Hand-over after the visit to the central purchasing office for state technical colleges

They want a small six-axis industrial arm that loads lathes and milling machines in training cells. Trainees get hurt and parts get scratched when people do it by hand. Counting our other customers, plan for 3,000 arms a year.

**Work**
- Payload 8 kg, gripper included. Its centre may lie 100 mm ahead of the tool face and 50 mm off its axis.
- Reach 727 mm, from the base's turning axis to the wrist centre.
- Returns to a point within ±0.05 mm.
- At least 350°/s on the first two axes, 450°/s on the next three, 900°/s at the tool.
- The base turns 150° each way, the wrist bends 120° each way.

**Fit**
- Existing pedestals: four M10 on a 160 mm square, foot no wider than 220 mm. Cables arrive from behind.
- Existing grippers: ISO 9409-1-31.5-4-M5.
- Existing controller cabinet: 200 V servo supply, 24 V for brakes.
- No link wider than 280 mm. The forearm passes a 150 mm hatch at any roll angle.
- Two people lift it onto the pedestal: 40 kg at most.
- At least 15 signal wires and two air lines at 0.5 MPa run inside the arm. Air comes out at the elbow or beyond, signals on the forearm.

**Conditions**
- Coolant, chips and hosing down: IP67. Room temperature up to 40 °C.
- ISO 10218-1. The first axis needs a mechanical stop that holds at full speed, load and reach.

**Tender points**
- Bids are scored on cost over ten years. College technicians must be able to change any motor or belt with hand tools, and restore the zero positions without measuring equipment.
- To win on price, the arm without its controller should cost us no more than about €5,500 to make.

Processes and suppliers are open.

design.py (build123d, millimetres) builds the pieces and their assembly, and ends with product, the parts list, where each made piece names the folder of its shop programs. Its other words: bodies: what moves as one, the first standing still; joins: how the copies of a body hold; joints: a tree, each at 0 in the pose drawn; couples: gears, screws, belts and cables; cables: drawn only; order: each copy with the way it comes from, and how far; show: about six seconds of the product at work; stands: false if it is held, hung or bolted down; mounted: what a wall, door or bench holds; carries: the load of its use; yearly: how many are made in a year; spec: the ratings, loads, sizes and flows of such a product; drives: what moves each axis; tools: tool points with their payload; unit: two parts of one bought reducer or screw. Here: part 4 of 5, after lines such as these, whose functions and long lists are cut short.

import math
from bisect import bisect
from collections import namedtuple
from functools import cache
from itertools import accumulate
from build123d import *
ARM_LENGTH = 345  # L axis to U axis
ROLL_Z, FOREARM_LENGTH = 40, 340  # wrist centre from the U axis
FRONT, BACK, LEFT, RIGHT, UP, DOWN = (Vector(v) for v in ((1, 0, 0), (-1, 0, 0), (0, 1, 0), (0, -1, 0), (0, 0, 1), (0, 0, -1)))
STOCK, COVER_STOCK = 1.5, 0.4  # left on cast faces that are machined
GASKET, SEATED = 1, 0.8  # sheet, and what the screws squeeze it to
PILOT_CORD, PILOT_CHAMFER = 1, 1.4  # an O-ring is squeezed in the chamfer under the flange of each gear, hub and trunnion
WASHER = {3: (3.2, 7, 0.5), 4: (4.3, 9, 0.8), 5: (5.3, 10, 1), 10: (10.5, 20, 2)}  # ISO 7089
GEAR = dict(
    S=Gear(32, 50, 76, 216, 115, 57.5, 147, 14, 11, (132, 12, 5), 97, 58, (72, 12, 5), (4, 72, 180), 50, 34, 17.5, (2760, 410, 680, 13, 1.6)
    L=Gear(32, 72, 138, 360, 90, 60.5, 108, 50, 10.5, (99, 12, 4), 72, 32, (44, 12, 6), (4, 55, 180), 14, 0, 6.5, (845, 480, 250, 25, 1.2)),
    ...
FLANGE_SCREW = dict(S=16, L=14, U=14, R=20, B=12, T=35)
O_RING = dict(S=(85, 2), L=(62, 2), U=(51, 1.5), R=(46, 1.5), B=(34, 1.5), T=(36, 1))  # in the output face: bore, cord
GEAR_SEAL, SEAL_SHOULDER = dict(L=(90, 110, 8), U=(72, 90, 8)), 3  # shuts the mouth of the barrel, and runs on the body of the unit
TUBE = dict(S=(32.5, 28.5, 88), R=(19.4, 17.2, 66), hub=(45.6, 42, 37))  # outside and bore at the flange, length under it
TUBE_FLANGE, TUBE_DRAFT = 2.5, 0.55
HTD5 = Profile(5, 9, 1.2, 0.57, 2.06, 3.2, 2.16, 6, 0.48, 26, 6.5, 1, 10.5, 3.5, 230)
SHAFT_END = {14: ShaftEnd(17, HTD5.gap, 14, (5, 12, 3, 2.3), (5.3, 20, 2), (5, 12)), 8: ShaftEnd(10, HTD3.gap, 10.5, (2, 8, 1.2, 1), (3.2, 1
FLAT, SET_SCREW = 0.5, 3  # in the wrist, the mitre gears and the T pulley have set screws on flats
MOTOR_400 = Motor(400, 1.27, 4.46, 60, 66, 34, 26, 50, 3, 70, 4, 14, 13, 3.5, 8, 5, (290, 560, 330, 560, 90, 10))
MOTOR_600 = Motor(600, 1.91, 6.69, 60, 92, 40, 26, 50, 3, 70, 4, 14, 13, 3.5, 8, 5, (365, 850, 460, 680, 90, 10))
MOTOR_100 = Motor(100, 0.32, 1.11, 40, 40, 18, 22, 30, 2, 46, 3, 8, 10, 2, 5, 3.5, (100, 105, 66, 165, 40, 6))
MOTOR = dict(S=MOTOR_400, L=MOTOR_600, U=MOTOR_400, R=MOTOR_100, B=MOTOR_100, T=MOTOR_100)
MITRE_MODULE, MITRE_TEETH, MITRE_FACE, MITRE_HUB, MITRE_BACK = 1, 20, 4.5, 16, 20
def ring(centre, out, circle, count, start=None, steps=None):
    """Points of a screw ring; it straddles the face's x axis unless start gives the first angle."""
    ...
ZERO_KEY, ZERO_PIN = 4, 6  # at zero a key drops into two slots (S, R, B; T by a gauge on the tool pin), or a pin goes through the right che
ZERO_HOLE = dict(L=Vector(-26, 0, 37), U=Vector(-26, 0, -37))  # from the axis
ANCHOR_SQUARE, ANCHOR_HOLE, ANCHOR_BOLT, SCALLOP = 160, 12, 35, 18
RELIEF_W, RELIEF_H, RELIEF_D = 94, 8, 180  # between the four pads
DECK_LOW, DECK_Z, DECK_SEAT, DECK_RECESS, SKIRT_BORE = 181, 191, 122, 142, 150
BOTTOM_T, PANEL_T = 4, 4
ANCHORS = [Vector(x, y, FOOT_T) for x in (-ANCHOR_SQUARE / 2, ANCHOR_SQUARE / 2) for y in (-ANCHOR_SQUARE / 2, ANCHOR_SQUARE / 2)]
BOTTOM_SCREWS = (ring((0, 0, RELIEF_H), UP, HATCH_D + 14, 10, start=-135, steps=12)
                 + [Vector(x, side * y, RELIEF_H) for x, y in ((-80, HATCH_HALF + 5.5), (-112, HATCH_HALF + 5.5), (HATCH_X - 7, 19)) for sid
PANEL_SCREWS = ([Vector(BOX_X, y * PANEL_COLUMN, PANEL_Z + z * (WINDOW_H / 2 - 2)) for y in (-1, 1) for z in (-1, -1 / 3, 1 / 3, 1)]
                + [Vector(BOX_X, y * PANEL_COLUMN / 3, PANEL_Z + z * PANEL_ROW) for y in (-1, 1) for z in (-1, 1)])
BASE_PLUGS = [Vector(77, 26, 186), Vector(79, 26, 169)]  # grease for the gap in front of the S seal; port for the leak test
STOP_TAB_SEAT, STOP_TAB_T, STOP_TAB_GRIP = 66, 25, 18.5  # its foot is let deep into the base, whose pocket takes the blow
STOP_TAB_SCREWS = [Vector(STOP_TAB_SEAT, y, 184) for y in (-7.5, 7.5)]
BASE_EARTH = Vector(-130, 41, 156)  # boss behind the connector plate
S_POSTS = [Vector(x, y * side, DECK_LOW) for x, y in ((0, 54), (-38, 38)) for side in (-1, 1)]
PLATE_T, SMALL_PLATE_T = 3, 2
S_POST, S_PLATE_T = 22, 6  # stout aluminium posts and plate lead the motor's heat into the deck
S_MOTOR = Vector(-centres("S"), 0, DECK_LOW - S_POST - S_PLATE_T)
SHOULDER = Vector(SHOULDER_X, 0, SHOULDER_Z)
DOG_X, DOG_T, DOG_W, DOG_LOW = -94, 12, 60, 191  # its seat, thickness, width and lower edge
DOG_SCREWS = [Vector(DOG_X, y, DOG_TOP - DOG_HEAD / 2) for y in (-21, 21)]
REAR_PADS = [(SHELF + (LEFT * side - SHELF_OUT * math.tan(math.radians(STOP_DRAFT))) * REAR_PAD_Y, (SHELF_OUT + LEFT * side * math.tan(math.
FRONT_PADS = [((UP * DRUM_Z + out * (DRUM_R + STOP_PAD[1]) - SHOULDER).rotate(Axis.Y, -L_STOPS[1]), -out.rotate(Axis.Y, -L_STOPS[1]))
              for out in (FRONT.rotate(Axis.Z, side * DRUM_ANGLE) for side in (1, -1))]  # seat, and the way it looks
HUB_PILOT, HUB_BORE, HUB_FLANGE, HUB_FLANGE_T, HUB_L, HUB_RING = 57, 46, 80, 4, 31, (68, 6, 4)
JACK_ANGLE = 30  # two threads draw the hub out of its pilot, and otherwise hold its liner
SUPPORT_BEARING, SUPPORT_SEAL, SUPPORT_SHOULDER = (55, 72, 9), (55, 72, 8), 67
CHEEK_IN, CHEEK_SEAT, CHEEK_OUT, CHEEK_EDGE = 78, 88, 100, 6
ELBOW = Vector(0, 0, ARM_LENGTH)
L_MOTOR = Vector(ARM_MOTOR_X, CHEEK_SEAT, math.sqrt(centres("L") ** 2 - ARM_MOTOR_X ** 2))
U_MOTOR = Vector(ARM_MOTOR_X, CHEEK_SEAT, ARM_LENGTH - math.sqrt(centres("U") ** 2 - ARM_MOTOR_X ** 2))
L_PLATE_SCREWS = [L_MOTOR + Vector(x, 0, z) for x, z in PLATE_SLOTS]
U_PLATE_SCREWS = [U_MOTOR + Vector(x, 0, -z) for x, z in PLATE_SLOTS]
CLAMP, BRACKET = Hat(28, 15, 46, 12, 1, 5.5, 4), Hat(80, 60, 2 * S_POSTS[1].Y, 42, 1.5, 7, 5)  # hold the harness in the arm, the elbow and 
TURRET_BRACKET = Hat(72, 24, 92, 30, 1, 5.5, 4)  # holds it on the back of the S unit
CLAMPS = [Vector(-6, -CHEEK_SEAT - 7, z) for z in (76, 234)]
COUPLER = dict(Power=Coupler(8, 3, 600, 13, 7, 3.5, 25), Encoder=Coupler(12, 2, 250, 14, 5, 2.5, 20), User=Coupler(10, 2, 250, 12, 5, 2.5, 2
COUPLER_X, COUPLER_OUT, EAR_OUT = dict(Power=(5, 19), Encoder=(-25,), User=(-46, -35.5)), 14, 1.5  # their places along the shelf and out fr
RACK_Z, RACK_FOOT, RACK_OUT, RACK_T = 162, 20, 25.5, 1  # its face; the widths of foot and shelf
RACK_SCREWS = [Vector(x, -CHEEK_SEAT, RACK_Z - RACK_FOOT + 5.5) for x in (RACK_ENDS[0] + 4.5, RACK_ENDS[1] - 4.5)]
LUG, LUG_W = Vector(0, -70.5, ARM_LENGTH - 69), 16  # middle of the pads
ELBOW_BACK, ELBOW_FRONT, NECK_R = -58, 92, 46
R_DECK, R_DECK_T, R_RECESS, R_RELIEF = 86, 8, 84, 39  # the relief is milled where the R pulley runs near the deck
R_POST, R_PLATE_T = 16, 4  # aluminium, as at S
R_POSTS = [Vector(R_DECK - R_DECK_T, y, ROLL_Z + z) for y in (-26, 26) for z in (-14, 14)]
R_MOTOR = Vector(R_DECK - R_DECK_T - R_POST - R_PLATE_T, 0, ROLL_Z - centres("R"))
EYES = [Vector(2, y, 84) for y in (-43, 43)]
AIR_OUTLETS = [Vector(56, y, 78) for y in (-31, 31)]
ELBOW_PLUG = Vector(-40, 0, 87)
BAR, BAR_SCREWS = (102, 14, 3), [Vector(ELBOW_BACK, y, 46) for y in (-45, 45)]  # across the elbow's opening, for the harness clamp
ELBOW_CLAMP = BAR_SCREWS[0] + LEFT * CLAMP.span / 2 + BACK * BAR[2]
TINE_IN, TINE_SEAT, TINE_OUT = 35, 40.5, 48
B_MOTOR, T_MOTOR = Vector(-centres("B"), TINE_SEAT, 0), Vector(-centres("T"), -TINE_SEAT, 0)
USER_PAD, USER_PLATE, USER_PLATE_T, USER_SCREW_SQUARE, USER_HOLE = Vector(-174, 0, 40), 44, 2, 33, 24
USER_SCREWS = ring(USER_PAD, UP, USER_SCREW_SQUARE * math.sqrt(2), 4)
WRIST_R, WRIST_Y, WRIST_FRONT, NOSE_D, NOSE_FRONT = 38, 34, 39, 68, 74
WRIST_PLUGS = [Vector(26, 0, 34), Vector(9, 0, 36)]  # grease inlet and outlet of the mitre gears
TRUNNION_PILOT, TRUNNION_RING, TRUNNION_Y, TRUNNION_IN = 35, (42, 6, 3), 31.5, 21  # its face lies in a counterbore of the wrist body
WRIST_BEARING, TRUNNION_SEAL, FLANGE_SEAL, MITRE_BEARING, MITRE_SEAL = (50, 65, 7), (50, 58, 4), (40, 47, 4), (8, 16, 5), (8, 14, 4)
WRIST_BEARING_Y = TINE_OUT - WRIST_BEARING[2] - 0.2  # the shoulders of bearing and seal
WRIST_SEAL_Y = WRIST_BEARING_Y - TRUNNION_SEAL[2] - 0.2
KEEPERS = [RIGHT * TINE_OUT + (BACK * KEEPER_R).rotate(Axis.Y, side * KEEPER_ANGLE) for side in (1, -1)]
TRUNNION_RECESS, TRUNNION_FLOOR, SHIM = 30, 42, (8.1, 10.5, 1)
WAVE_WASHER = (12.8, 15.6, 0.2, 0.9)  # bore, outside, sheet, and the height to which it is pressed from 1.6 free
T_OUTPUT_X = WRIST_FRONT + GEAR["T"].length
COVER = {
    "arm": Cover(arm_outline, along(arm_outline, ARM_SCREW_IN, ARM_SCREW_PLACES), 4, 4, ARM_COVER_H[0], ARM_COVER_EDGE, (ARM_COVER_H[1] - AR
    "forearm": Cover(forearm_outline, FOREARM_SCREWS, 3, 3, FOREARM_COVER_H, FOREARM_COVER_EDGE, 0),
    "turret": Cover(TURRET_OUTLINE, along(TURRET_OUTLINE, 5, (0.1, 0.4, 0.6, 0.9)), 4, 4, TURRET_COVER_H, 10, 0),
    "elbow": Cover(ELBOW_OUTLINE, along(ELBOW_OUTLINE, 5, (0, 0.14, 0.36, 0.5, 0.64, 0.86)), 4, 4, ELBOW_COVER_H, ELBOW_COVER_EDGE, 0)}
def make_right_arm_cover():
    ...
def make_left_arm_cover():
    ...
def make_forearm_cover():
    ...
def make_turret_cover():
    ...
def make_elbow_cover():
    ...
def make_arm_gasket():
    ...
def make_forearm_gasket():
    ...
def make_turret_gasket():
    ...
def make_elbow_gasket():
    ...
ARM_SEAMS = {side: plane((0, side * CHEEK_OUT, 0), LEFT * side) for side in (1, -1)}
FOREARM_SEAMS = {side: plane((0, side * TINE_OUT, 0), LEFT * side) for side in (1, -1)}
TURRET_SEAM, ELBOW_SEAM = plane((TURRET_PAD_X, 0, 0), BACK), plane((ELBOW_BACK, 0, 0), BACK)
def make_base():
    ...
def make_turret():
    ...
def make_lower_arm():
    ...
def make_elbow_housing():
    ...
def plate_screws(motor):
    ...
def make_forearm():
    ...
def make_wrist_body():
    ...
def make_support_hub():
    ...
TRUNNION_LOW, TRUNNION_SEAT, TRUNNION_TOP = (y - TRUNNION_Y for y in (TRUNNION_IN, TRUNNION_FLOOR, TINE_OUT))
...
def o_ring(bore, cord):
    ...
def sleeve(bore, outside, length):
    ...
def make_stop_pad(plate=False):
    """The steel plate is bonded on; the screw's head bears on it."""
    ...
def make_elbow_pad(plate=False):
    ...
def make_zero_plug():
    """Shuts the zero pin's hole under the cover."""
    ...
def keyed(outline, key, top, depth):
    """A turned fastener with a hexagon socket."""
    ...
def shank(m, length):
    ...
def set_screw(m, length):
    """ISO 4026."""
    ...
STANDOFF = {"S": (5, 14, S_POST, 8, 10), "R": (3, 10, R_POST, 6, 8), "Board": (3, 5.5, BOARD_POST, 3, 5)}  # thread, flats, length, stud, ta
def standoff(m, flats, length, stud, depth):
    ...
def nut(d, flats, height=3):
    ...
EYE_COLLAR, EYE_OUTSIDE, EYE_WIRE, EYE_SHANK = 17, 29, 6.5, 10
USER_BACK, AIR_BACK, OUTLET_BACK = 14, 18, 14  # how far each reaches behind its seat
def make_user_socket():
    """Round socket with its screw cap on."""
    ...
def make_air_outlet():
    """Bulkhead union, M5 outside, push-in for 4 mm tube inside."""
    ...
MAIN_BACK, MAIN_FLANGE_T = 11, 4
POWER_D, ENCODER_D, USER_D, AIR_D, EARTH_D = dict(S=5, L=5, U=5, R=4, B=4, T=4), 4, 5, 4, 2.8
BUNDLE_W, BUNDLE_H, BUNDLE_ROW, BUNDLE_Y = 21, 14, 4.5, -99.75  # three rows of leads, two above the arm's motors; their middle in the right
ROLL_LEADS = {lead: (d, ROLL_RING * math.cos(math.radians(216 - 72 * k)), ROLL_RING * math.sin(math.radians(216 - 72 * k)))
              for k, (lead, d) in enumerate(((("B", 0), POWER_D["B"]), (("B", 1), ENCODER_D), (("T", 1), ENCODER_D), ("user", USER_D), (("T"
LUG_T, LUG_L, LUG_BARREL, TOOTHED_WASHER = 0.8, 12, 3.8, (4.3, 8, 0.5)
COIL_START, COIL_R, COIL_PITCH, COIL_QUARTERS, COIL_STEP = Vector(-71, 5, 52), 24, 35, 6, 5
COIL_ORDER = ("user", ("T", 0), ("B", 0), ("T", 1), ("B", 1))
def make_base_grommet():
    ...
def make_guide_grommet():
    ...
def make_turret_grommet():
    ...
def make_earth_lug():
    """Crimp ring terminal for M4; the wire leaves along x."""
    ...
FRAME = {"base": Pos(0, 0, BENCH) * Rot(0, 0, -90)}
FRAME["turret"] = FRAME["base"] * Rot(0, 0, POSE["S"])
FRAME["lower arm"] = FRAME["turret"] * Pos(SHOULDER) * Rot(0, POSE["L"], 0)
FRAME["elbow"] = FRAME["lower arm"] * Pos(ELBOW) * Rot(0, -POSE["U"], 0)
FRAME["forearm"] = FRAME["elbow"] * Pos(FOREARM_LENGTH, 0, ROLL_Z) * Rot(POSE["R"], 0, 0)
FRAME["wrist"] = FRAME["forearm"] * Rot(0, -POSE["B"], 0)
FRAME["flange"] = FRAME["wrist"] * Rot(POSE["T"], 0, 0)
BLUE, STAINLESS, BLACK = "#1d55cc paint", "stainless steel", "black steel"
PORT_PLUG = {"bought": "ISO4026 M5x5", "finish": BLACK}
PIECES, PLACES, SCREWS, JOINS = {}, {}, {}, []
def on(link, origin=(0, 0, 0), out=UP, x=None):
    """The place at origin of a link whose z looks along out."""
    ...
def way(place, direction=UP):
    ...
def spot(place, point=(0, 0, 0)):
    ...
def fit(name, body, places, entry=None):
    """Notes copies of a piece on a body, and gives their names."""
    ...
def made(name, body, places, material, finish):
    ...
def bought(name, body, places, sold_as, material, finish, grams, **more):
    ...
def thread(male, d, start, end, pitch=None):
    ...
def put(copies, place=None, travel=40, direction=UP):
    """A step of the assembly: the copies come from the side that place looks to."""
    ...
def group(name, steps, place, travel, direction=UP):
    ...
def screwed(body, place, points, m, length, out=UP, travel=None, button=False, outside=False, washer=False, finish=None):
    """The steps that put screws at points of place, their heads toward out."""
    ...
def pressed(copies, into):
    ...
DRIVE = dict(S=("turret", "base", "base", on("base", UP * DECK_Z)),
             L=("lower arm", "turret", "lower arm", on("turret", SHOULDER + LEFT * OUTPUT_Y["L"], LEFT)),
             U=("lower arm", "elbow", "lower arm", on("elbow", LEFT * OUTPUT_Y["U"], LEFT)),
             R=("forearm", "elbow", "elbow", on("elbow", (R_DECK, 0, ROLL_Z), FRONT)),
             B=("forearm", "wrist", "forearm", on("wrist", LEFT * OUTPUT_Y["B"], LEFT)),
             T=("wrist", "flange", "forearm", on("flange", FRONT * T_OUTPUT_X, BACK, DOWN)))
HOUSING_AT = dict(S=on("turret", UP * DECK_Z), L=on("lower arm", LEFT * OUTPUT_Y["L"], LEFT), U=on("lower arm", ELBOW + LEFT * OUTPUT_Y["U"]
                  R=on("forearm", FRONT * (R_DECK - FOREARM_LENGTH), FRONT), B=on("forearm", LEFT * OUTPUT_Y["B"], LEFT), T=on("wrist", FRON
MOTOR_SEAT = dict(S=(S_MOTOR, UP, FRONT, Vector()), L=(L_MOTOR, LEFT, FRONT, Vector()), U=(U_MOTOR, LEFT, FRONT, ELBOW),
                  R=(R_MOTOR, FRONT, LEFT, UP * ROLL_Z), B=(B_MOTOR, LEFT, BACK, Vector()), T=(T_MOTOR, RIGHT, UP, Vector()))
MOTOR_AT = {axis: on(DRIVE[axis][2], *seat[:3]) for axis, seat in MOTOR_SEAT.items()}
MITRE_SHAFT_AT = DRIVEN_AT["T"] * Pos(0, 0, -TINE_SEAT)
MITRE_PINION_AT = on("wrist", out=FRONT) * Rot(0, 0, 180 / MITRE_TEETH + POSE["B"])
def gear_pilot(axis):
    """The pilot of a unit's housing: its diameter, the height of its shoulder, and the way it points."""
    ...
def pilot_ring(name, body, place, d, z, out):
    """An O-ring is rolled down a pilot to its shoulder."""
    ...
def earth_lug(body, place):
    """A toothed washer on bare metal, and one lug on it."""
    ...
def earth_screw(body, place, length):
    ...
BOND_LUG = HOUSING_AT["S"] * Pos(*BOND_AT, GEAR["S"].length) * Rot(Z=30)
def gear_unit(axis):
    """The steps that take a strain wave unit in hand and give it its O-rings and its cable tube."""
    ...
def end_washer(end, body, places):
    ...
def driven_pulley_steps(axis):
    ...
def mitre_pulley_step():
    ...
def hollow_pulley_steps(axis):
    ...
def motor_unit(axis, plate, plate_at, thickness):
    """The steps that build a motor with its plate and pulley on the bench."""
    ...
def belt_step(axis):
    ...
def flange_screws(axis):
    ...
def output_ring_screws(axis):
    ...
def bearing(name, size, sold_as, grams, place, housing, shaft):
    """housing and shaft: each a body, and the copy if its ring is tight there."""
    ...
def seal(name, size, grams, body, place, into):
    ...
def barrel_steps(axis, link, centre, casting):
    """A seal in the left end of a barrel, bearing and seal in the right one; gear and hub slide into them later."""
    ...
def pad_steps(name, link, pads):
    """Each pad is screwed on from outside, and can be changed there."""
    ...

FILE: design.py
def cheek_steps(axis, centre):
    """A gear through the left cheek; its output screws and the hub through the right one."""
    hub, zero = on("lower arm", centre + RIGHT * CHEEK_SEAT, RIGHT), on("lower arm", centre + RIGHT * (CHEEK_SEAT + STOCK) + ZERO_HOLE[axis], RIGHT)
    liner = hub * Pos(0, 0, HUB_FLANGE_T) * Rot(0, 0, JACK_ANGLE - 90)
    return [*group(f"{axis} gear", [*gear_unit(axis), *driven_pulley_steps(axis)], HOUSING_AT[axis], 80), *flange_screws(axis), *output_ring_screws(axis),
            *group(f"{axis} hub", [put(made("Support hub", "lower arm", hub, "steel C45", "blackened steel")), pilot_ring("Hub O-ring", "lower arm", hub, HUB_PILOT, 0, DOWN)], hub, 50),
            *screwed("lower arm", hub, ring(UP * HUB_FLANGE_T, UP, *HUB_RING[:2], start=0), 4, 12),
            put(made("Hub liner", "lower arm", liner, "acetal (POM)", "white plastic"), liner, 50), *screwed("lower arm", liner, ring(UP * TUBE_FLANGE, UP, HUB_RING[0], 2), 4, 6),
            put(pressed(bought("Zero hole plug", "lower arm", zero, f"rubber plug for a {ZERO_PIN} mm hole, NBR", "rubber NBR", "black rubber", 0.5), "Lower arm-1"), zero, 25)]


def cover_steps(name, piece, link, seam, hand=1):
    cover, face = COVER[name], FRAME[link] * seam.location
    gasket = face * Pos(0, 0, GASKET) * Rot(180, 0, 0) if hand < 0 else face
    return [put(made(f"{name.capitalize()} gasket", link, gasket, "rubber NBR", "black rubber"), face, 30),
            put(made(piece, link, face * Pos(0, 0, SEATED), "aluminium A380", BLUE), face, 40),
            *screwed(link, face, [(x, hand * y, SEATED + cover.seat) for x, y in cover.screws], cover.m, 12 if cover.m == 4 else 10, outside=True)]


def standoffs(name, link, places):
    m, flats, length, stud, depth = STANDOFF[name]
    threads = [thread(True, m, (0, 0, 0), DOWN * stud), thread(False, m, UP * length, UP * (length - depth))]
    metal, finish, density = ("steel", "zinc steel", 0.006) if name == "Board" else ("aluminium", "aluminium", 0.0022)
    return put(bought(f"{name} standoff", link, places, f"male-female hexagon standoff M{m} x {length} + {stud}, {flats} across flats, {metal}", metal, finish,
                      round(density * flats ** 2 * length, 1), threads=threads), places[0], stud + 10)


def user_socket_steps(link, place, thickness):
    sold_as = f"round panel socket M{USER_THREAD} x 1, 17 pins, with cap, IP67"
    return [put(bought("User socket", link, place, sold_as, "brass", "nickel", 30, threads=[thread(True, USER_THREAD, (0, 0, 0), DOWN * 8, 1)]), place, 25),
            put(bought("User socket nut", link, place * Pos(0, 0, -thickness - 3), f"panel nut M{USER_THREAD} x 1", "brass", "nickel", 3, threads=[thread(False, USER_THREAD, (0, 0, 0), UP * 3, 1)]), place, 20, DOWN)]


def mitre_gear(body, place):
    sold_as, bore = f"mitre gear module {MITRE_MODULE}, {MITRE_TEETH} teeth, hardened and ground, bore {MITRE_BEARING[0]}", MITRE_BEARING[0] / 2
    return put(bought("Mitre gear", body, place, sold_as, "case-hardened steel", "bright steel", 16, threads=[thread(False, SET_SCREW, (bore, 0, MITRE_SCREW_Z), (MITRE_HUB / 2, 0, MITRE_SCREW_Z))])
               + bought("Mitre gear set screw", body, place, sold_as, "steel 45H", BLACK, 0.2, threads=[thread(True, SET_SCREW, (bore - FLAT, 0, MITRE_SCREW_Z), (MITRE_HUB / 2 - FLAT, 0, MITRE_SCREW_Z))]),
               place, 20, DOWN)


def casting(name, link):
    return put(made(name, link, FRAME[link], "aluminium A356", BLUE))


def grommet_steps(name, link, places, sold_as, grams):
    return [{"put": bought(name, link, places, f"split {sold_as}, NBR", "rubber NBR", "black rubber", grams), "in_place": "opened"}]


def turret_bracket_steps():
    place = HOUSING_AT["S"] * Pos(0, 0, GEAR["S"].length)
    steps = [put(made("Turret bracket", "turret", place, "stainless steel 304", STAINLESS)),
             *grommet_steps("Turret grommet", "turret", place * Pos(0, 0, TURRET_BRACKET.height), "oblong cable grommet {} x {}".format(*TURRET_HOLE), 4)]
    return [*group("turret bracket", steps, place, 30), *screwed("turret", place, [(side * TURRET_BRACKET.span / 2, 0, TURRET_BRACKET.t) for side in (-1, 1)], TURRET_BRACKET.m, 5)]


def turn_steps():
    """Base, turret and the S drive."""
    base, turret, dog = FRAME["base"], FRAME["turret"], on("turret", (DOG_X - DOG_T, 0, DOG_SCREWS[0].Z), FRONT)
    tab = on("base", (STOP_TAB_SEAT, 0, STOP_TAB_SCREWS[0].Z), FRONT)
    plugs, bracket = [on("base", p, FRONT) for p in BASE_PLUGS], on("base", UP * S_MOTOR.Z, DOWN, LEFT)
    return [casting("Base", "base"), put(fit("Grease plug", "base", plugs[0], PORT_PLUG) + fit("Test port plug", "base", plugs[1], PORT_PLUG), plugs[0], 15),
            *group("turret", [casting("Turret", "turret"), *barrel_steps("L", "turret", SHOULDER, "Turret-1"), *pad_steps("Stop pad", "turret", REAR_PADS),
                              *group("S gear", [*gear_unit("S"), *earth_screw("turret", BOND_LUG, 6), *turret_bracket_steps()], turret, 90, DOWN), *flange_screws("S")], base, 60),
            put(made("Stop dog", "turret", dog, "structural steel S355", BLUE), dog, 25, DOWN), *screwed("turret", dog, [(p.Y, 0, 0) for p in DOG_SCREWS], 8, 25, DOWN, finish=BLUE),
            *output_ring_screws("S"), *hollow_pulley_steps("S"), standoffs("S", "base", [on("base", p, DOWN) for p in S_POSTS]),
            *group("S motor", motor_unit("S", "S motor plate", base * Pos(0, 0, S_MOTOR.Z), S_PLATE_T), base, 190, DOWN),
            *screwed("base", base, [p + DOWN * (S_POST + S_PLATE_T) for p in S_POSTS[2:]], 5, 16, DOWN, washer=True), belt_step("S"),
            *group("harness bracket", [put(made("Harness bracket", "base", bracket, "stainless steel 304", STAINLESS)),
                                       *grommet_steps("Guide grommet", "base", bracket * Pos(0, 0, BRACKET.height), f"round cable grommet {GUIDE_HOLE}", 4),
                                       *grommet_steps("Base grommet", "base", [bracket * Pos(side * BASE_HOLD_Y, 0, BRACKET.height) for side in (-1, 1)],
                                                      "oblong cable grommet {} x {}".format(*BASE_HOLE), 3)], base, 190, DOWN),
            *screwed("base", base, [p + DOWN * (S_POST + S_PLATE_T + BRACKET.t) for p in S_POSTS[:2]], 5, 16, DOWN, washer=True),
            put(made("Stop tab", "base", tab, "alloy steel 42CrMo4", BLUE), tab, 30), *screwed("base", tab, [(p.Y, 0, STOP_TAB_GRIP) for p in STOP_TAB_SCREWS], 6, 30, finish=BLUE)]


def upper_arm_steps():
    """Elbow, forearm and the R gear, built on the bench."""
    elbow, forearm, user = FRAME["elbow"], FRAME["forearm"], on("forearm", USER_PAD)
    outlets, plug = [on("elbow", p) for p in AIR_OUTLETS], on("elbow", ELBOW_PLUG)
    socket = [put(made("User plate", "forearm", user * Pos(0, 0, SEATED), "stainless steel 304", STAINLESS)), *user_socket_steps("forearm", user * Pos(0, 0, SEATED + USER_PLATE_T), USER_PLATE_T)]
    return [casting("Elbow housing", "elbow"), *barrel_steps("U", "elbow", Vector(), "Elbow housing-1"),
            put(bought("Air outlet", "elbow", outlets, "bulkhead union M10 x 1, M5 port to 4 mm push-in, 10 bar", "brass", "nickel", 14, threads=[thread(True, 10, (0, 0, 0), DOWN * 9, 1)]), elbow, 25),
            put(bought("Elbow plug", "elbow", plug, "screw plug M8, hexagon socket", "steel", BLACK, 6, threads=[thread(True, 8, (0, 0, 0), DOWN * 7)]), elbow, 20),
            *group("forearm", [casting("Forearm", "forearm"), *group("R gear", gear_unit("R"), forearm, 60, BACK), *flange_screws("R"),
                               put(made("User gasket", "forearm", user, "rubber NBR", "black rubber"), user, 15), *group("user socket", socket, user, 25),
                               *screwed("forearm", user, [p - USER_PAD + UP * (SEATED + USER_PLATE_T) for p in USER_SCREWS], 3, 8, button=True)], elbow, 50, FRONT),
            *output_ring_screws("R"), *hollow_pulley_steps("R"), standoffs("R", "elbow", [on("elbow", p, BACK) for p in R_POSTS])]


def roll_motor_steps():
    """The R motor lies across the U gear's screws, and so follows them."""
    elbow = FRAME["elbow"]
    return [*group("R motor", motor_unit("R", "R motor plate", on("elbow", R_MOTOR, FRONT, UP), R_PLATE_T), elbow, 150, BACK),
            *screwed("elbow", elbow, [p + BACK * (R_POST + R_PLATE_T) for p in R_POSTS], 3, 10, BACK, 130, washer=True), belt_step("R")]


def wrist_steps():
    """Wrist body, B gear, trunnion with the mitre shaft, T gear and tool flange. Each mitre bearing is pressed on by its inner ring, with the shaft's other end on the anvil."""
    forearm, tine, trunnion, nose = FRAME["forearm"], on("forearm", RIGHT * TINE_OUT, RIGHT), on("wrist", RIGHT * TRUNNION_Y, RIGHT), on("wrist", FRONT * WRIST_FRONT, FRONT)
    flange, shaft, keeper = on("flange", FRONT * T_OUTPUT_X, FRONT, DOWN), MITRE_SHAFT_AT, SHAFT_END[MOTOR_100.shaft]

    def shaft_bearing(z):
        sold_as = "ball bearing 688 C3, {} x {} x {}, shielded".format(*MITRE_BEARING)
        return bearing("Mitre bearing", MITRE_BEARING, sold_as, 4, trunnion * Pos(0, 0, z), ("wrist", None), ("mitre shaft", "Mitre shaft-1"))

    def shim(z, body="mitre shaft", place=shaft, out=DOWN):
        return put(bought("Shim", body, place * Pos(0, 0, z), "shim ring 8 x 10.5 x 1", "steel", "bright steel", 0.3), place, 45, out)
    return [put(seal("Wrist seal", TRUNNION_SEAL, 4, "forearm", on("forearm", RIGHT * (WRIST_SEAL_Y + TRUNNION_SEAL[2]), LEFT), "Forearm-1"), tine, 20),
            put(bearing("Wrist bearing", WRIST_BEARING, "thin section bearing {} x {} x {}, radial, 6.1 kN".format(*WRIST_BEARING), 50, on("forearm", RIGHT * WRIST_BEARING_Y, RIGHT),
                        ("forearm", "Forearm-1"), ("wrist", None)), tine, 20),
            put(end_washer(keeper, "forearm", [on("forearm", p, RIGHT) for p in KEEPERS]), tine, 15),
            *screwed("forearm", forearm, [p + RIGHT * keeper.washer[2] for p in KEEPERS], *keeper.screw, RIGHT, button=True),
            *group("wrist body", [casting("Wrist body", "wrist"), pilot_ring("Trunnion face O-ring", "wrist", trunnion, TRUNNION_O_RING, 0, UP)], forearm, 100, FRONT),
            *group("B gear", [*gear_unit("B"), *driven_pulley_steps("B")], HOUSING_AT["B"], 45), *flange_screws("B"), *output_ring_screws("B"),
            *group("trunnion", [put(made("Wrist trunnion", "wrist", trunnion, "steel C45", "blackened steel")), pilot_ring("Trunnion O-ring", "wrist", trunnion, TRUNNION_PILOT, 0, DOWN),
                                put(seal("Mitre seal", MITRE_SEAL, 1, "wrist", trunnion * Pos(0, 0, MITRE_STEPS[1] + MITRE_SEAL[2]) * Rot(180, 0, 0), "Wrist trunnion-1"), trunnion, 25),
                                put(bought("Wave washer", "wrist", trunnion * Pos(0, 0, WAVE_SEAT), "wave spring washer for bearing 625, {1} x {0} x {2}, 20 N".format(*WAVE_WASHER),
                                           "spring steel", "bright steel", 0.1, flexible=True), trunnion, 20),
                                *group("mitre shaft", [put(made("Mitre shaft", "mitre shaft", shaft, "steel C45", "bright steel")), put(shaft_bearing(WAVE_SEAT + WAVE_WASHER[3]), shaft, 25),
                                                       shim(TRUNNION_FLOOR, out=UP), mitre_pulley_step()], shaft, 50),
                                put(shaft_bearing(TRUNNION_LOW), trunnion, 25, DOWN), shim(MITRE_BACK), mitre_gear("mitre shaft", shaft)], trunnion, 55),
            *screwed("wrist", trunnion, ring(UP * TRUNNION_GRIP, UP, *TRUNNION_RING[:2]), 3, 16),
            put(fit("Grease plug", "wrist", [on("wrist", p) for p in WRIST_PLUGS], PORT_PLUG), FRAME["wrist"], 15),
            *group("T gear", [*gear_unit("T"), shim(MITRE_BACK, "T input", MITRE_PINION_AT), mitre_gear("T input", MITRE_PINION_AT)], nose, 50),
            put(made("Nose ring", "wrist", nose, "aluminium 6061-T6", BLUE), nose, 40),
            *screwed("wrist", nose, ring(UP * NOSE_GRIP, UP, *GEAR["T"].flange_ring[:2]), 3, FLANGE_SCREW["T"], outside=True),
            put(seal("Flange seal", FLANGE_SEAL, 3, "wrist", nose * Pos(0, 0, NOSE_L) * Rot(180, 0, 0), "Nose ring-1"), nose, 15),
            put(made("Tool flange", "flange", flange, "stainless steel 303", STAINLESS), flange, 20), *output_ring_screws("T")]


def crosswise_motor_steps(axis, plate, plate_at, thickness, screws, m):
    link, out = DRIVE[axis][2], MOTOR_SEAT[axis][1]
    return [*group(f"{axis} motor", motor_unit(axis, plate, plate_at, thickness), MOTOR_AT[axis], 190 if m == 4 else 100),
            *screwed(link, FRAME[link], [p + out * thickness for p in screws], m, 10 if m == 4 else 8, out, washer=True), belt_step(axis)]


PANEL_OUT = FRAME["base"] * PANEL.offset(SEATED + PANEL_T).location
PANEL_IN = FRAME["base"] * PANEL.offset(SEATED).location
BOARD_PLACE = PANEL_IN * Pos(*BOARD_AT, -BOARD_POST) * Rot(180, 0, 0)
BATTERY_PLACE = PANEL_IN * Pos(*BATTERY_AT) * Rot(180, 0, 0)
PLATE_LUG = PANEL_IN * Pos(*EARTH_AT, EARTH_SPOT) * Rot(180, 0, 0) * Rot(0, 0, 65)
BASE_LUG = on("base", BASE_EARTH, BACK, RIGHT)


def air_inlet_steps(number, place):
    sold_as = "bulkhead union M14 x 1 with O-ring groove, Rc 1/4 port to 4 mm push-in, 10 bar, IP67"
    steps = [put(bought("Air inlet", "base", place, sold_as, "brass", "nickel", 31, threads=[thread(True, AIR_THREAD, (0, 0, 0), DOWN * 9, 1)])),
             put(fit("Air inlet O-ring", "base", place * Pos(0, 0, 0.39 * AIR_O_RING[1]), {"bought": "ORING {}x{}".format(*AIR_O_RING)}), place, 25, DOWN)]
    return group(f"air inlet {number}", steps, place, 30)


def connector_steps():
    """The connector plate with all that it carries, and the bottom plate."""
    face, main, inlets = FRAME["base"] * PANEL.location, PANEL_OUT * Pos(*MAIN_AT), [PANEL_OUT * Pos(*p) for p in AIR_AT]
    bottom, battery = on("base", UP * (RELIEF_H - GASKET)), "lithium battery ER17500 3.6 V in a holder, with lead and plug"
    plate = [put(made("Connector plate", "base", PANEL_IN, "aluminium 5052-H32", BLUE)),
             put(bought("Main connector", "base", main, "rectangular bulkhead connector size 10 B, 75 contacts and earth, 250 V 10 A, IP67", "aluminium", "grey paint", 160), face, 25),
             *screwed("base", PANEL_OUT, [(*p, MAIN_FLANGE_T) for p in MAIN_SCREWS], 4, 8, outside=True), *user_socket_steps("base", PANEL_OUT * Pos(*USER_AT), PANEL_T),
             *air_inlet_steps(1, inlets[0]), *air_inlet_steps(2, inlets[1]),
             put(bought("Air inlet nut", "base", [p * Pos(0, 0, -PANEL_T - 3) for p in inlets], "panel nut M14 x 1", "brass", "nickel", 3, threads=[thread(False, AIR_THREAD, (0, 0, 0), UP * 3, 1)]), face, 25, DOWN),
             *screwed("base", PANEL_OUT, [EARTH_AT], 4, 12, outside=True, washer=True), *earth_lug("base", PLATE_LUG),
             put(fit("Earth nut", "base", PLATE_LUG * Pos(0, 0, TOOTHED_WASHER[2] + LUG_T), {"bought": "ISO4032 M4", "finish": STAINLESS}), face, 12, DOWN),
             standoffs("Board", "base", [PANEL_IN * Pos(*p) * Rot(180, 0, 0) for p in BOARD_POSTS]),
             put(made("Encoder board", "base", BOARD_PLACE, "FR4", "green"), BOARD_PLACE, 20), *screwed("base", BOARD_PLACE, [(*p, BOARD_T) for p in BOARD_HOLES], 3, 5),
             put(bought("Battery holder", "base", BATTERY_PLACE, battery, "PA6", "black plastic", 8) + bought("Battery cell", "base", BATTERY_PLACE, battery, "steel", "grey plastic", 24), BATTERY_PLACE, 30),
             *screwed("base", PANEL_IN, [(*p, -2) for p in BATTERY_SCREWS], 3, 5, DOWN)]
    return [*earth_screw("base", BASE_LUG, 8), put(made("Connector gasket", "base", face, "rubber NBR", "black rubber"), face, 15), *group("connector plate", plate, face, 40),
            *screwed("base", FRAME["base"], [p + BACK * (SEATED + PANEL_T) for p in PANEL_SCREWS], 4, 10, BACK, button=True),
            put(made("Bottom gasket", "base", bottom, "rubber NBR", "black rubber"), bottom, 15, DOWN),
            put(made("Bottom plate", "base", bottom * Pos(0, 0, GASKET - SEATED - BOTTOM_T), "aluminium 5052-H32", "aluminium"), bottom, 15, DOWN),
            *screwed("base", FRAME["base"], [p + DOWN * (SEATED + BOTTOM_T) for p in BOTTOM_SCREWS], 4, 12, DOWN, button=True)]


def clamp_steps(name, link, place):
    return [put(bought(name, link, place, f"split rubber harness sleeve, {CLAMP.strip} long, NBR", "rubber NBR", "black rubber", 3), place, 25),
            put(made("Harness clamp", link, place, "stainless steel 304", STAINLESS), place, 25)]


def arm_clamp_steps(name, point):
    place = on("lower arm", point, RIGHT)
    return [*clamp_steps(name, "lower arm", place), *screwed("lower arm", place, [(side * CLAMP.span / 2, 0, CLAMP.t) for side in (-1, 1)], CLAMP.m, 6)]

def elbow_clamp_steps():
    """It parts the twist of U from that of R. Its outer foot shares a screw with the bar."""
    bar, place = on("elbow", (ELBOW_BACK, 0, BAR_SCREWS[0].Z), BACK), on("elbow", ELBOW_CLAMP, BACK)
    return [put(made("Harness bar", "elbow", bar, "mild steel S235", "zinc steel"), bar, 20), *screwed("elbow", bar, [(BAR_SCREWS[1].Y, 0, BAR[2])], CLAMP.m, 10),
            *clamp_steps("Elbow harness sleeve", "elbow", place),
            *screwed("elbow", place, [(-CLAMP.span / 2, 0, CLAMP.t)], CLAMP.m, 10), *screwed("elbow", place, [(CLAMP.span / 2, 0, CLAMP.t)], CLAMP.m, 6)]


def forearm_grommet_step():
    """It goes in through the forearm's right side, then back into the tube."""
    place = HOUSING_AT["R"] * Pos(0, 0, GEAR["R"].length)
    plug = bought("Forearm grommet", "forearm", place, "split cable grommet 17 for five leads, NBR", "rubber NBR", "black rubber", 2)
    return {"put": pressed(plug, "R cable tube-1"), "path": [way(FRAME["forearm"], FRONT * 20), way(FRAME["forearm"], RIGHT * 65)]}


def coupler_place(name, k):
    return Vector(COUPLER_X[name][k], -CHEEK_SEAT - COUPLER_OUT, RACK_Z)


def coupler_steps():
    rack = on("lower arm", (0, -CHEEK_SEAT, RACK_Z), RIGHT)
    steps = [put(made("Coupler rack", "lower arm", rack, "stainless steel 304", STAINLESS), rack, 30), *screwed("lower arm", FRAME["lower arm"], [p + RIGHT * RACK_T for p in RACK_SCREWS], 4, 6, RIGHT)]
    for name, size in COUPLER.items():
        places = [on("lower arm", coupler_place(name, k)) for k in range(len(COUPLER_X[name]))]
        sold_as = f"wire-to-wire plug and socket with latch and panel ears, keyed, 2 x {size.ways // 2} ways at {size.pitch} mm, {size.volts} V"
        couplers = bought(f"{name} coupler", "lower arm", places, sold_as, "PA6", "black plastic" if name == "Power" else "white plastic", round(0.0012 * size.wide * size.thick * size.length, 1))
        JOINS.extend([copy, "Coupler rack-1", "snap"] for copy in couplers)
        steps.append(put(couplers, places[0], 20))
    return steps


def anchor_steps(side):
    """The two bolts of one side come in under the arm, then down."""
    path = [way(FRAME["base"], UP * (ANCHOR_BOLT + 3)), way(FRAME["base"], LEFT * side * 90)]
    return [{"put": step["put"], "path": path} for step in screwed("base", FRAME["base"], [p for p in ANCHORS if p.Y * side > 0], 10, ANCHOR_BOLT, outside=True, washer=True)]


# Every screw, plug and air outlet is set in anaerobic sealant, which locks it and shuts the threads that go through a wall; it isn't drawn
# The belts are endless. With the motor slid in, each is hooked over the motor's flanged pulley and slid onto the plain one; then the motor is drawn back and
# its screws, all beside the belt, are locked. A belt is drawn as it runs and can't be bent on its way in
# The harness is threaded with bare crimped contacts before its clamps go on, and gets its plug housings afterwards; it has no step of its own
ORDER = [
    *turn_steps(),
    *group("lower arm", [casting("Lower arm", "lower arm"), *pad_steps("Stop pad", "lower arm", FRONT_PADS),
                         *pad_steps("Elbow pad", "lower arm", [(LUG + out * LUG_W / 2, out) for out in (FRONT, BACK)])], FRAME["lower arm"], 140),
    *cheek_steps("L", Vector()),
    *crosswise_motor_steps("L", "Arm motor plate", on("lower arm", L_MOTOR + LEFT * PLATE_T, RIGHT), PLATE_T, L_PLATE_SCREWS, 4),
    *group("upper arm", upper_arm_steps(), FRAME["lower arm"], 300), *cheek_steps("U", ELBOW), *roll_motor_steps(),
    *crosswise_motor_steps("U", "Arm motor plate", on("lower arm", U_MOTOR, LEFT), PLATE_T, U_PLATE_SCREWS, 4),
    *wrist_steps(),
    *crosswise_motor_steps("B", "Wrist motor plate", on("forearm", B_MOTOR, LEFT), SMALL_PLATE_T, plate_screws(B_MOTOR), 3),
    *crosswise_motor_steps("T", "Wrist motor plate", on("forearm", T_MOTOR, RIGHT), SMALL_PLATE_T, plate_screws(T_MOTOR), 3),
    *arm_clamp_steps("Lower harness sleeve", CLAMPS[0]), *arm_clamp_steps("Upper harness sleeve", CLAMPS[1]), *coupler_steps(), *elbow_clamp_steps(), forearm_grommet_step(), *connector_steps(),
    *cover_steps("turret", "Turret cover", "turret", TURRET_SEAM), *cover_steps("elbow", "Elbow cover", "elbow", ELBOW_SEAM),
    *cover_steps("arm", "Left arm cover", "lower arm", ARM_SEAMS[1], hand=-1), *cover_steps("arm", "Right arm cover", "lower arm", ARM_SEAMS[-1]),
    *cover_steps("forearm", "Forearm cover", "forearm", FOREARM_SEAMS[1]), *cover_steps("forearm", "Forearm cover", "forearm", FOREARM_SEAMS[-1]),
    put(bought("Eye bolt", "elbow", [on("elbow", p) for p in EYES], "eye bolt M6, stainless A2", "stainless steel", STAINLESS, 28, threads=[thread(True, 6, (0, 0, 0), DOWN * EYE_SHANK)]), FRAME["elbow"], 20),
    *anchor_steps(1), *anchor_steps(-1)]


# ---------------------------------------------------------------- harness
# A station is (link, point, direction). The bundle crosses each joint on its axis, and is held on every link, so that each free length serves one joint.
# Each has a slack loop, and is laid without twist at the middle of its joint's range: S turns 0.48 m of it 170 degrees each way in the base,
# L 0.39 m 105 degrees in the turret, and U 0.47 m 130 degrees in the elbow, which is 355, 270 and 275 degrees a metre on the shortest lead. R works the coil.

def station(link, point, direction):
    return [link, spot(FRAME[link], point), way(FRAME[link], Vector(direction).normalized())]


def end_on(link, place, point, direction):
    return [link, spot(place, point), way(place, Vector(direction).normalized())]


# The bundle's middle line: link, point, heading, and the way its rows run. Then each lead's place in it (along its row, and toward the cross box).
HUB_BEND_Y, HUB_BEND_R, HUB_BEND_Z = -74, 30, 8
ELBOW_BUNDLE = ELBOW_CLAMP + BACK * (CLAMP.height + BUNDLE_ROW) / 2
BASE_HOLD_Z, TURRET_HOLD_Z = S_MOTOR.Z - BRACKET.height, DECK_Z + GEAR["S"].length + TURRET_BRACKET.height
S_RISE = [("base", (0, 0, BASE_HOLD_Z - 22), UP, FRONT), ("base", (0, 0, BASE_HOLD_Z + 6), UP, FRONT), ("turret", (0, 0, TURRET_HOLD_Z - 10), UP, FRONT), ("turret", (0, 0, TURRET_HOLD_Z + 6), UP, FRONT)]
L_LOOP = [("turret", SHOULDER + Vector(point), heading, rows) for point, heading, rows in (
    ((-39, 2, 0), UP, FRONT), ((0, 3, 39), FRONT, DOWN), ((41, 6, -1), (0.1, 0.2, -1), (-1, 0.1, -0.1)),
    ((1, -2, -36), (-0.8, -0.5, 0.3), (0.4, -0.1, 0.9)), ((-10, -33, -8), (0.4, -0.8, 0.4), (0.8, 0.6, 0.3)))]
CHEEK_RUN = [("lower arm", (0, HUB_BEND_Y, -HUB_BEND_Z), RIGHT, FRONT), ("lower arm", (0, HUB_BEND_Y - HUB_BEND_R, HUB_BEND_R - HUB_BEND_Z), UP, FRONT),
             *(("lower arm", (p.X, BUNDLE_Y, p.Z), UP, FRONT) for p in CLAMPS),
             ("lower arm", (0, HUB_BEND_Y - HUB_BEND_R, ARM_LENGTH + HUB_BEND_Z - HUB_BEND_R), UP, FRONT), ("lower arm", (0, HUB_BEND_Y, ARM_LENGTH + HUB_BEND_Z), LEFT, FRONT)]
U_LOOP = [("elbow", *stop) for stop in (((-10, -34, 6), (-0.4, 0.8, 0.3), (0.8, 0.2, 0.5)), ((38, -21, 35), (0.4, -0.8, -0.3), (0, 0.4, -0.9)), ((42, -39, -4), (-0.2, 0.3, -0.9), (0.3, 0.9, 0.2)),
                                        ((6, -42, -41), (-1, 0, -0.1), (0, 1, 0)), ((-48, -20, -18), (-0.9, 0.1, 0.3), (-0.1, 0.9, -0.5)),
                                        (ELBOW_BUNDLE + DOWN * 12, UP, LEFT), (ELBOW_BUNDLE + UP * CLAMP.strip / 2, UP, LEFT))]
TRUNK = S_RISE + L_LOOP + CHEEK_RUN + U_LOOP
TO_TURRET_HOLD, TO_LOWER_CLAMP, TO_ELBOW_CLAMP = len(S_RISE), len(S_RISE + L_LOOP) + 3, len(TRUNK)  # stations
LEAD_PLACE = {("U", 1): (-8.6, BUNDLE_ROW), ("U", 0): (-4, BUNDLE_ROW), ("L", 0): (1.1, BUNDLE_ROW), ("L", 1): (5.7, BUNDLE_ROW), "earth": (9.1, BUNDLE_ROW),
              ("R", 1): (-8.2, 0), ("R", 0): (-4.1, 0), ("B", 1): (0, 0), ("B", 0): (4.1, 0), ("T", 0): (8.2, 0),
              ("air", 0): (-8.2, -BUNDLE_ROW), ("air", 1): (-4.1, -BUNDLE_ROW), "user": (0.5, -BUNDLE_ROW), ("T", 1): (5.1, -BUNDLE_ROW)}
# In the base the leads of the main connector and the user socket lie on the left, encoders and air on the right: side, place along the row, row.
BASE_PLACE = {("U", 0): (1, -5.1, -2), ("L", 0): (1, 0, -2), "user": (1, 5.1, -2), ("R", 0): (1, -5.6, 2.5), ("B", 0): (1, -1.5, 2.5), ("T", 0): (1, 2.6, 2.5), "earth": (1, 6.1, 2.5),
              ("U", 1): (-1, -6, 2.1), ("R", 1): (-1, -2, 2.1), ("B", 1): (-1, 2, 2.1), ("L", 1): (-1, 6, 2.1), ("air", 0): (-1, -4.1, -2.1), ("air", 1): (-1, 0, -2.1), ("T", 1): (-1, 4.1, -2.1)}


def beside(line, forward, inward):
    """The stations of a lead that keeps its place in a bundle."""
    stations = []
    for link, point, direction, rows in line:
        heading, rows = Vector(direction).normalized(), Vector(rows)
        across = (rows - heading * heading.dot(rows)).normalized()
        stations.append(station(link, Vector(point) + across * forward + heading.cross(across) * inward, heading))
    return stations


def along_trunk(lead, count):
    return beside(TRUNK[:count], *LEAD_PLACE[lead])


def s_loop(side):
    """Half of the leads sag beside the S motor, so that the connector plate can be drawn out; they rise through their hold, and swing forward, down and back to the axis."""
    return [("base", (x, side * y, BASE_HOLD_Z + z), (a, side * b, c), rows) for (x, y, z), (a, b, c), rows in (
        ((-40, 42, -48), (1, -0.15, 0), DOWN), ((0, BASE_HOLD_Y, -6), UP, FRONT), ((0, BASE_HOLD_Y, 8), UP, FRONT), ((33, 33, 63), (1, 0.25, 0), DOWN),
        ((67, 39, 24), DOWN, BACK), ((71, 41, -37), (0, -0.2, -1), BACK), ((36, 15, -70), (-1, -0.45, 0), UP))]


def from_panel(place, point, lead):
    """From a terminal behind the connector plate, past the S motor."""
    start = (FRAME["base"].inverse() * place * Pos(Vector(point))).position
    if lead not in BASE_PLACE:
        return [station("base", start, FRONT), station("base", (-56, math.copysign(max(abs(start.Y), 35), start.Y), start.Z - 8), (1, 0, -0.3))]
    side, forward, row = BASE_PLACE[lead]
    return [station("base", start, FRONT), *beside(s_loop(side), forward, row)]


# Each wrist motor has a coupler of its own for power, with an empty row between phases and brake. The encoders share one; the user cable is split over two.
COUPLER_ENDS = {("B", 0): [("Power", 0, 0)], ("T", 0): [("Power", 1, 0)], ("B", 1): [("Encoder", 0, 3.5)], ("T", 1): [("Encoder", 0, -3.5)], "user": [("User", 0, 0), ("User", 1, 0)]}
TAIL_D = 3.5


def coupler_ends(lead, way):
    return [station("lower arm", coupler_place(name, k) + LEFT * y + UP * way * COUPLER[name].length / 2, UP) for name, k, y in COUPLER_ENDS[lead]]


def coil(lead):
    """From the elbow's clamp over the top, round, and in to the R axis from below."""
    _, y, z = ROLL_LEADS[lead]
    stations, start = [], COIL_START + FRONT * COIL_STEP * COIL_ORDER.index(lead)
    for quarter in range(1, COIL_QUARTERS + 1):
        out = RIGHT.rotate(Axis.X, -90 * quarter)
        stations.append(station("elbow", start + FRONT * COIL_PITCH * quarter / 4 + out * COIL_R, out.cross(FRONT) * 2 * math.pi * COIL_R + FRONT * COIL_PITCH))
    return stations + [station("elbow", (25, 6 + y, 28 + z), (1, -0.9, 0.4)), station("elbow", (R_DECK + GEAR["R"].length - TUBE["R"][2] + 2, y, ROLL_Z + z), FRONT)]


def to_forearm(lead, start):
    """A lead to the forearm is two cables, which end on its coupler."""
    trunk, (_, y, z) = along_trunk(lead, TO_ELBOW_CLAMP), ROLL_LEADS[lead]
    return [start + trunk[:TO_LOWER_CLAMP] + coupler_ends(lead, -1)[:1], coupler_ends(lead, 1)[:1] + trunk[TO_LOWER_CLAMP:] + coil(lead) + [station("forearm", (-210, y, z), FRONT)]]


def s_bend(start, end):
    """The stations that lead from one to a parallel one in two arcs."""
    heading, chord = Vector(start[2]), Vector(end[1]) - Vector(start[1])
    return [[end[0], spot(Pos(start[1]), chord / 2), way(Pos(), chord * (2 * chord.dot(heading) / chord.dot(chord)) - heading)], end]


def cables(d, finish, *runs):
    return [{"d": d, "finish": finish, "through": stations} for stations in runs]


def motor_lead(axis, k):
    """Power and brake (k = 0) from the main connector, or encoder (k = 1) from the board, to a motor's plug."""
    lead, motor, link, number = (axis, k), MOTOR[axis], DRIVE[axis][2], "BTRULS".index(axis)
    plug, place = plug_place(motor, k), MOTOR_AT[axis]
    if k:
        stations = from_panel(BOARD_PLACE, (*BOARD_SOCKETS[list(MOTOR).index(axis)], BOARD_T + 6), lead)
    else:
        stations = from_panel(PANEL_OUT, main_contact(6 + 7 * (number % 2), 12 * (number // 2) - 5), lead)
    front, tail = end_on(link, place, plug + FRONT * motor.plug / 2, BACK), end_on(link, place, plug + DOWN * PLUG_L / 2, UP)
    runs = []
    if axis == "S":
        stations += [end_on(link, place, plug + Vector(35, 23 - 46 * k, 22), (0, 2 * k - 1, -1)), front]
    elif axis in "LU":
        forward, level = LEAD_PLACE[lead][0], (FRAME[link].inverse() * place * Pos(plug)).position.Z
        stations += along_trunk(lead, TO_LOWER_CLAMP) + [station(link, (CLAMPS[0].X + forward, BUNDLE_Y + BUNDLE_ROW, level - 27), UP), tail]
    elif axis == "R":
        stations += along_trunk(lead, TO_ELBOW_CLAMP) + [station(link, (ELBOW_BUNDLE.X, -2, 76 + 5 * k), LEFT), station(link, (ELBOW_BUNDLE.X + 3, 23 + 5 * k, 46), DOWN),
                                                         station(link, (ELBOW_BUNDLE.X + 3, 23 + 5 * k, 30), DOWN), tail]
    else:
        *runs, stations = to_forearm(lead, stations)
        stations += s_bend(stations[-1], front if axis == "B" else station(link, (-168, 17 + 5 * k, 25), FRONT))
    if axis == "T":
        stations += [station(link, (-134, 17 + 5 * k, 27), FRONT), end_on(link, place, plug + FRONT * motor.plug / 2 + UP * 5, (-0.7, math.copysign(0.7, way(place.inverse() * FRAME[link], FRONT)[1]), 0))]
    return cables(ENCODER_D if k else POWER_D[axis], "grey rubber" if k else "black rubber", *runs, stations)


def air_tube(k):
    """From the elbow's clamp along the roof, then under its outlet and up."""
    outlet = AIR_OUTLETS[k]
    over = [station("elbow", (-46, -30, 72), FRONT), station("elbow", (-5, -32, 60), (1, 0, -0.3))]
    if k:
        over = [station("elbow", (-50, -22, 76), (1, 0.3, 0.2)), station("elbow", (-10, -2, 83), (1, 0.7, 0)), station("elbow", (20, 22, 68), (0.4, 0.4, -0.8))]
    return cables(AIR_D, "blue plastic", from_panel(PANEL_OUT, (*AIR_AT[k], -AIR_BACK), ("air", k)) + along_trunk(("air", k), TO_ELBOW_CLAMP) + over
                  + [station("elbow", (outlet.X - 16, outlet.Y, 47), FRONT), station("elbow", outlet + DOWN * OUTLET_BACK, UP)])


def user_lead():
    lower, upper = to_forearm("user", from_panel(PANEL_OUT, (*USER_AT, -USER_BACK), "user"))
    return [*cables(USER_D, "black rubber", lower, upper + [station("forearm", USER_PAD + UP * (SEATED + USER_PLATE_T - USER_BACK), (0.3, 0, 1))]),
            *cables(TAIL_D, "black rubber", [lower[-2], coupler_ends("user", -1)[1]], [coupler_ends("user", 1)[1], upper[1]])]


def main_contact(x, y):
    return MAIN_AT[0] + x, MAIN_AT[1] + y, -MAIN_BACK


LUG_END = (LUG_L, 0, TOOTHED_WASHER[2] + LUG_BARREL / 2)
CABLES = [*(cable for axis in "SLURBT" for k in (0, 1) for cable in motor_lead(axis, k)), *air_tube(0), *air_tube(1), *user_lead(),
          *cables(6, "grey rubber", [end_on("base", PANEL_OUT, main_contact(-8, 2), DOWN), end_on("base", PANEL_IN, (-2, -15, -32), BACK),
                                     end_on("base", BOARD_PLACE, (*BOARD_TRUNK, BOARD_T + 6), DOWN)]),  # trunk to the encoder board
          *(cable for shift, finish in ((-1, "red rubber"), (1, "black rubber"))  # battery, plus and minus
            for cable in cables(1.3, finish, [end_on("base", BATTERY_PLACE, (0, 20 + shift, BATTERY_D + 2), UP), end_on("base", BOARD_PLACE, (BOARD_BATTERY[0], BOARD_BATTERY[1] + shift, BOARD_T + 6), DOWN)])),
          *cables(EARTH_D, "green rubber",  # to the plate, the base and the turret
                  [end_on("base", PANEL_OUT, main_contact(-8, 24), DOWN), end_on("base", PANEL_IN, (12, 24, -18), (-0.4, 0.8, 0.35)), end_on("base", PLATE_LUG, LUG_END, BACK)],
                  [end_on("base", PANEL_OUT, main_contact(-8, -14), DOWN), station("base", (-120, 10, 138), (0, -0.4, 1)), end_on("base", BASE_LUG, LUG_END, BACK)],
                  [*from_panel(PANEL_OUT, main_contact(9, 28), "earth"), *along_trunk("earth", TO_TURRET_HOLD), station("turret", (18, 13, 291), (1, 1, 0)),
                   station("turret", (26, 22, 276), (0, 0.1, -1)), station("turret", (7, 42, 256), (-1, 0.4, -0.4)), end_on("turret", BOND_LUG, LUG_END, BACK)])]


def copies(name, shape):
    return [place * shape for _, place in PLACES[name]]


def screws(name):
    make, m, length = SCREWS[name]
    return copies(name, make(m, length))


if __name__ == "__main__":
    assembly = Compound(children=[
        *copies("Base", make_base()),  # Base
        *copies("Turret", make_turret()),  # Turret
        *copies("S cable tube", make_s_cable_tube()),  # S cable tube
        *copies("S gear pulley", make_s_gear_pulley()),  # S gear pulley
        *copies("S motor plate", make_s_motor_plate()),  # S motor plate
        *copies("Harness bracket", make_harness_bracket()),  # Harness bracket
        *copies("Turret bracket", make_turret_bracket()),  # Turret bracket
        *copies("Stop tab", make_stop_tab()),  # Stop tab
        *copies("Stop dog", make_stop_dog()),  # Stop dog
        *copies("Lower arm", make_lower_arm()),  # Lower arm
        *copies("Support hub", make_support_hub()),  # Support hub
        *copies("Hub liner", make_hub_liner()),  # Hub liner
        *copies("Clamp ring", make_clamp_ring()),  # Clamp ring
        *copies("Arm motor plate", make_arm_motor_plate()),  # Arm motor plate
        *copies("User plate", make_user_plate()),  # User plate
        *copies("Elbow housing", make_elbow_housing()),  # Elbow housing
        *copies("Forearm", make_forearm()),  # Forearm
        *copies("R cable tube", make_r_cable_tube()),  # R cable tube
        *copies("User gasket", make_user_gasket()),  # User gasket
        *copies("R gear pulley", make_r_gear_pulley()),  # R gear pulley
        *copies("R motor plate", make_r_motor_plate()),  # R motor plate
        *copies("Wrist body", make_wrist_body()),  # Wrist body
        *copies("Wrist trunnion", make_wrist_trunnion()),  # Wrist trunnion
        *copies("Mitre shaft", make_mitre_shaft()),  # Mitre shaft
        *copies("Nose ring", make_nose_ring()),  # Nose ring
        *copies("Tool flange", make_tool_flange()),  # Tool flange
        *copies("Wrist motor plate", make_wrist_motor_plate()),  # Wrist motor plate
        *copies("Harness clamp", make_harness_clamp()),  # Harness clamp
        *copies("Harness bar", make_harness_bar()),  # Harness bar
        *copies("Coupler rack", make_coupler_rack()),  # Coupler rack
        *copies("Connector plate", make_connector_plate()),  # Connector plate
        *copies("Encoder board", make_encoder_board()),  # Encoder board
        *copies("Connector gasket", make_connector_gasket()),  # Connector gasket
        *copies("Bottom gasket", make_bottom_gasket()),  # Bottom gasket
        *copies("Bottom plate", make_bottom_plate()),  # Bottom plate
        *copies("Turret gasket", make_turret_gasket()),  # Turret gasket
        *copies("Turret cover", make_turret_cover()),  # Turret cover
        *copies("Elbow gasket", make_elbow_gasket()),  # Elbow gasket
        *copies("Elbow cover", make_elbow_cover()),  # Elbow cover
        *copies("Arm gasket", make_arm_gasket()),  # Arm gasket
        *copies("Left arm cover", make_left_arm_cover()),  # Left arm cover
        *copies("Right arm cover", make_right_arm_cover()),  # Right arm cover
        *copies("Forearm gasket", make_forearm_gasket()),  # Forearm gasket
        *copies("Forearm cover", make_forearm_cover()),  # Forearm cover
        *copies("Grease plug", set_screw(5, 5)),  # Grease plug
        *copies("Test port plug", set_screw(5, 5)),  # Test port plug
        *copies("Support bearing outer ring", bearing_ring(SUPPORT_BEARING, outer=True)),  # Support bearing outer ring
        *copies("Support bearing inner ring", bearing_ring(SUPPORT_BEARING, outer=False)),  # Support bearing inner ring
        *copies("Support seal", lip_seal(*SUPPORT_SEAL)),  # Support seal
        *copies("L barrel seal", lip_seal(*GEAR_SEAL["L"])),  # L barrel seal
        *copies("U barrel seal", lip_seal(*GEAR_SEAL["U"])),  # U barrel seal
        *copies("Stop pad", make_stop_pad()),  # Stop pad
        *copies("Stop pad plate", make_stop_pad(plate=True)),  # Stop pad plate
        *copies("Elbow pad", make_elbow_pad()),  # Elbow pad
        *copies("Elbow pad plate", make_elbow_pad(plate=True)),  # Elbow pad plate
        *copies("S gear housing", make_gear_housing("S")),  # S gear housing
        *copies("S gear rollers", make_gear_rollers("S")),  # S gear rollers
        *copies("S gear seal", make_gear_seal("S")),  # S gear seal
        *copies("S flexspline", make_gear_output("S")),  # S flexspline
        *copies("S gear input bearing", make_gear_input_bearing("S")),  # S gear input bearing
        *copies("S gear back bearing", make_gear_back_bearing("S")),  # S gear back bearing
        *copies("S wave bearing", make_wave_bearing("S")),  # S wave bearing
        *copies("S wave generator", make_wave_generator("S")),  # S wave generator
        *copies("S pilot O-ring", o_ring(gear_pilot("S")[0], PILOT_CORD)),  # S pilot O-ring
        *copies("S O-ring", o_ring(*O_RING["S"])),  # S O-ring
        *copies("Earth lug", make_earth_lug()),  # Earth lug
        *copies("Toothed washer M4", sleeve(*TOOTHED_WASHER)),  # Toothed washer M4
        *copies("Washer M4", sleeve(*WASHER[4])),  # Washer M4
        *copies("Turret grommet", make_turret_grommet()),  # Turret grommet
        *copies("S standoff", standoff(*STANDOFF["S"])),  # S standoff
        *copies("Motor 400 W stator", make_motor_stator(MOTOR_400)),  # Motor 400 W stator
        *copies("Motor 400 W rotor", make_motor_rotor(MOTOR_400)),  # Motor 400 W rotor
        *copies("Motor 400 W frame", make_motor_frame(MOTOR_400)),  # Motor 400 W frame
        *copies("Motor 400 W bearing", make_motor_bearing(MOTOR_400)),  # Motor 400 W bearing
        *copies("Motor 400 W brake", make_motor_brake(MOTOR_400)),  # Motor 400 W brake
        *copies("Motor 400 W encoder", make_motor_encoder(MOTOR_400)),  # Motor 400 W encoder
        *copies("Motor 400 W plugs", make_motor_plugs(MOTOR_400)),  # Motor 400 W plugs
        *copies("Pulley 5M 24", make_pulley(HTD5, 24, MOTOR_400.shaft, flanged=True)),  # Pulley 5M 24
        *copies("Key 5x12", make_key(MOTOR_400.shaft)),  # Key 5x12
        *copies("End washer M5", sleeve(*SHAFT_END[MOTOR_400.shaft].washer)),  # End washer M5
        *copies("Washer M5", sleeve(*WASHER[5])),  # Washer M5
        *copies("S belt", make_belt("S")),  # S belt
        *copies("Base grommet", make_base_grommet()),  # Base grommet
        *copies("Guide grommet", make_guide_grommet()),  # Guide grommet
        *copies("L gear housing", make_gear_housing("L")),  # L gear housing
        *copies("L gear rollers", make_gear_rollers("L")),  # L gear rollers
        *copies("L gear seal", make_gear_seal("L")),  # L gear seal
        *copies("L flexspline", make_gear_output("L")),  # L flexspline
        *copies("L gear input bearing", make_gear_input_bearing("L")),  # L gear input bearing
        *copies("L gear back bearing", make_gear_back_bearing("L")),  # L gear back bearing
        *copies("L wave bearing", make_wave_bearing("L")),  # L wave bearing
        *copies("L wave generator", make_wave_generator("L")),  # L wave generator
        *copies("L pilot O-ring", o_ring(gear_pilot("L")[0], PILOT_CORD)),  # L pilot O-ring
        *copies("L O-ring", o_ring(*O_RING["L"])),  # L O-ring
        *copies("Pulley 5M 30", make_pulley(HTD5, 30, MOTOR_400.shaft)),  # Pulley 5M 30
        *copies("Hub O-ring", o_ring(HUB_PILOT, PILOT_CORD)),  # Hub O-ring
        *copies("Zero hole plug", make_zero_plug()),  # Zero hole plug
        *copies("Motor 600 W stator", make_motor_stator(MOTOR_600)),  # Motor 600 W stator
        *copies("Motor 600 W rotor", make_motor_rotor(MOTOR_600)),  # Motor 600 W rotor
        *copies("Motor 600 W frame", make_motor_frame(MOTOR_600)),  # Motor 600 W frame
        *copies("Motor 600 W bearing", make_motor_bearing(MOTOR_600)),  # Motor 600 W bearing
        *copies("Motor 600 W brake", make_motor_brake(MOTOR_600)),  # Motor 600 W brake
        *copies("Motor 600 W encoder", make_motor_encoder(MOTOR_600)),  # Motor 600 W encoder
        *copies("Motor 600 W plugs", make_motor_plugs(MOTOR_600)),  # Motor 600 W plugs
        *copies("L belt", make_belt("L")),  # L belt
        *copies("User socket", make_user_socket()),  # User socket
        *copies("User socket nut", nut(USER_THREAD, 19)),  # User socket nut
        *copies("Air outlet", make_air_outlet()),  # Air outlet
        *copies("Elbow plug", keyed(shank(8, 7) + [(6, 0), (6, 3), (0, 3)], 4, 3, 4)),  # Elbow plug
        *copies("R gear housing", make_gear_housing("R")),  # R gear housing
        *copies("R gear rollers", make_gear_rollers("R")),  # R gear rollers
        *copies("R gear seal", make_gear_seal("R")),  # R gear seal
        *copies("R flexspline", make_gear_output("R")),  # R flexspline
        *copies("R gear input bearing", make_gear_input_bearing("R")),  # R gear input bearing
        *copies("R gear back bearing", make_gear_back_bearing("R")),  # R gear back bearing
        *copies("R wave bearing", make_wave_bearing("R")),  # R wave bearing
        *copies("R wave generator", make_wave_generator("R")),  # R wave generator
        *copies("R pilot O-ring", o_ring(gear_pilot("R")[0], PILOT_CORD)),  # R pilot O-ring
        *copies("R O-ring", o_ring(*O_RING["R"])),  # R O-ring
        *copies("R standoff", standoff(*STANDOFF["R"])),  # R standoff
        *copies("U gear housing", make_gear_housing("U")),  # U gear housing
        *copies("U gear rollers", make_gear_rollers("U")),  # U gear rollers
        *copies("U gear seal", make_gear_seal("U")),  # U gear seal
        *copies("U flexspline", make_gear_output("U")),  # U flexspline
        *copies("U gear input bearing", make_gear_input_bearing("U")),  # U gear input bearing
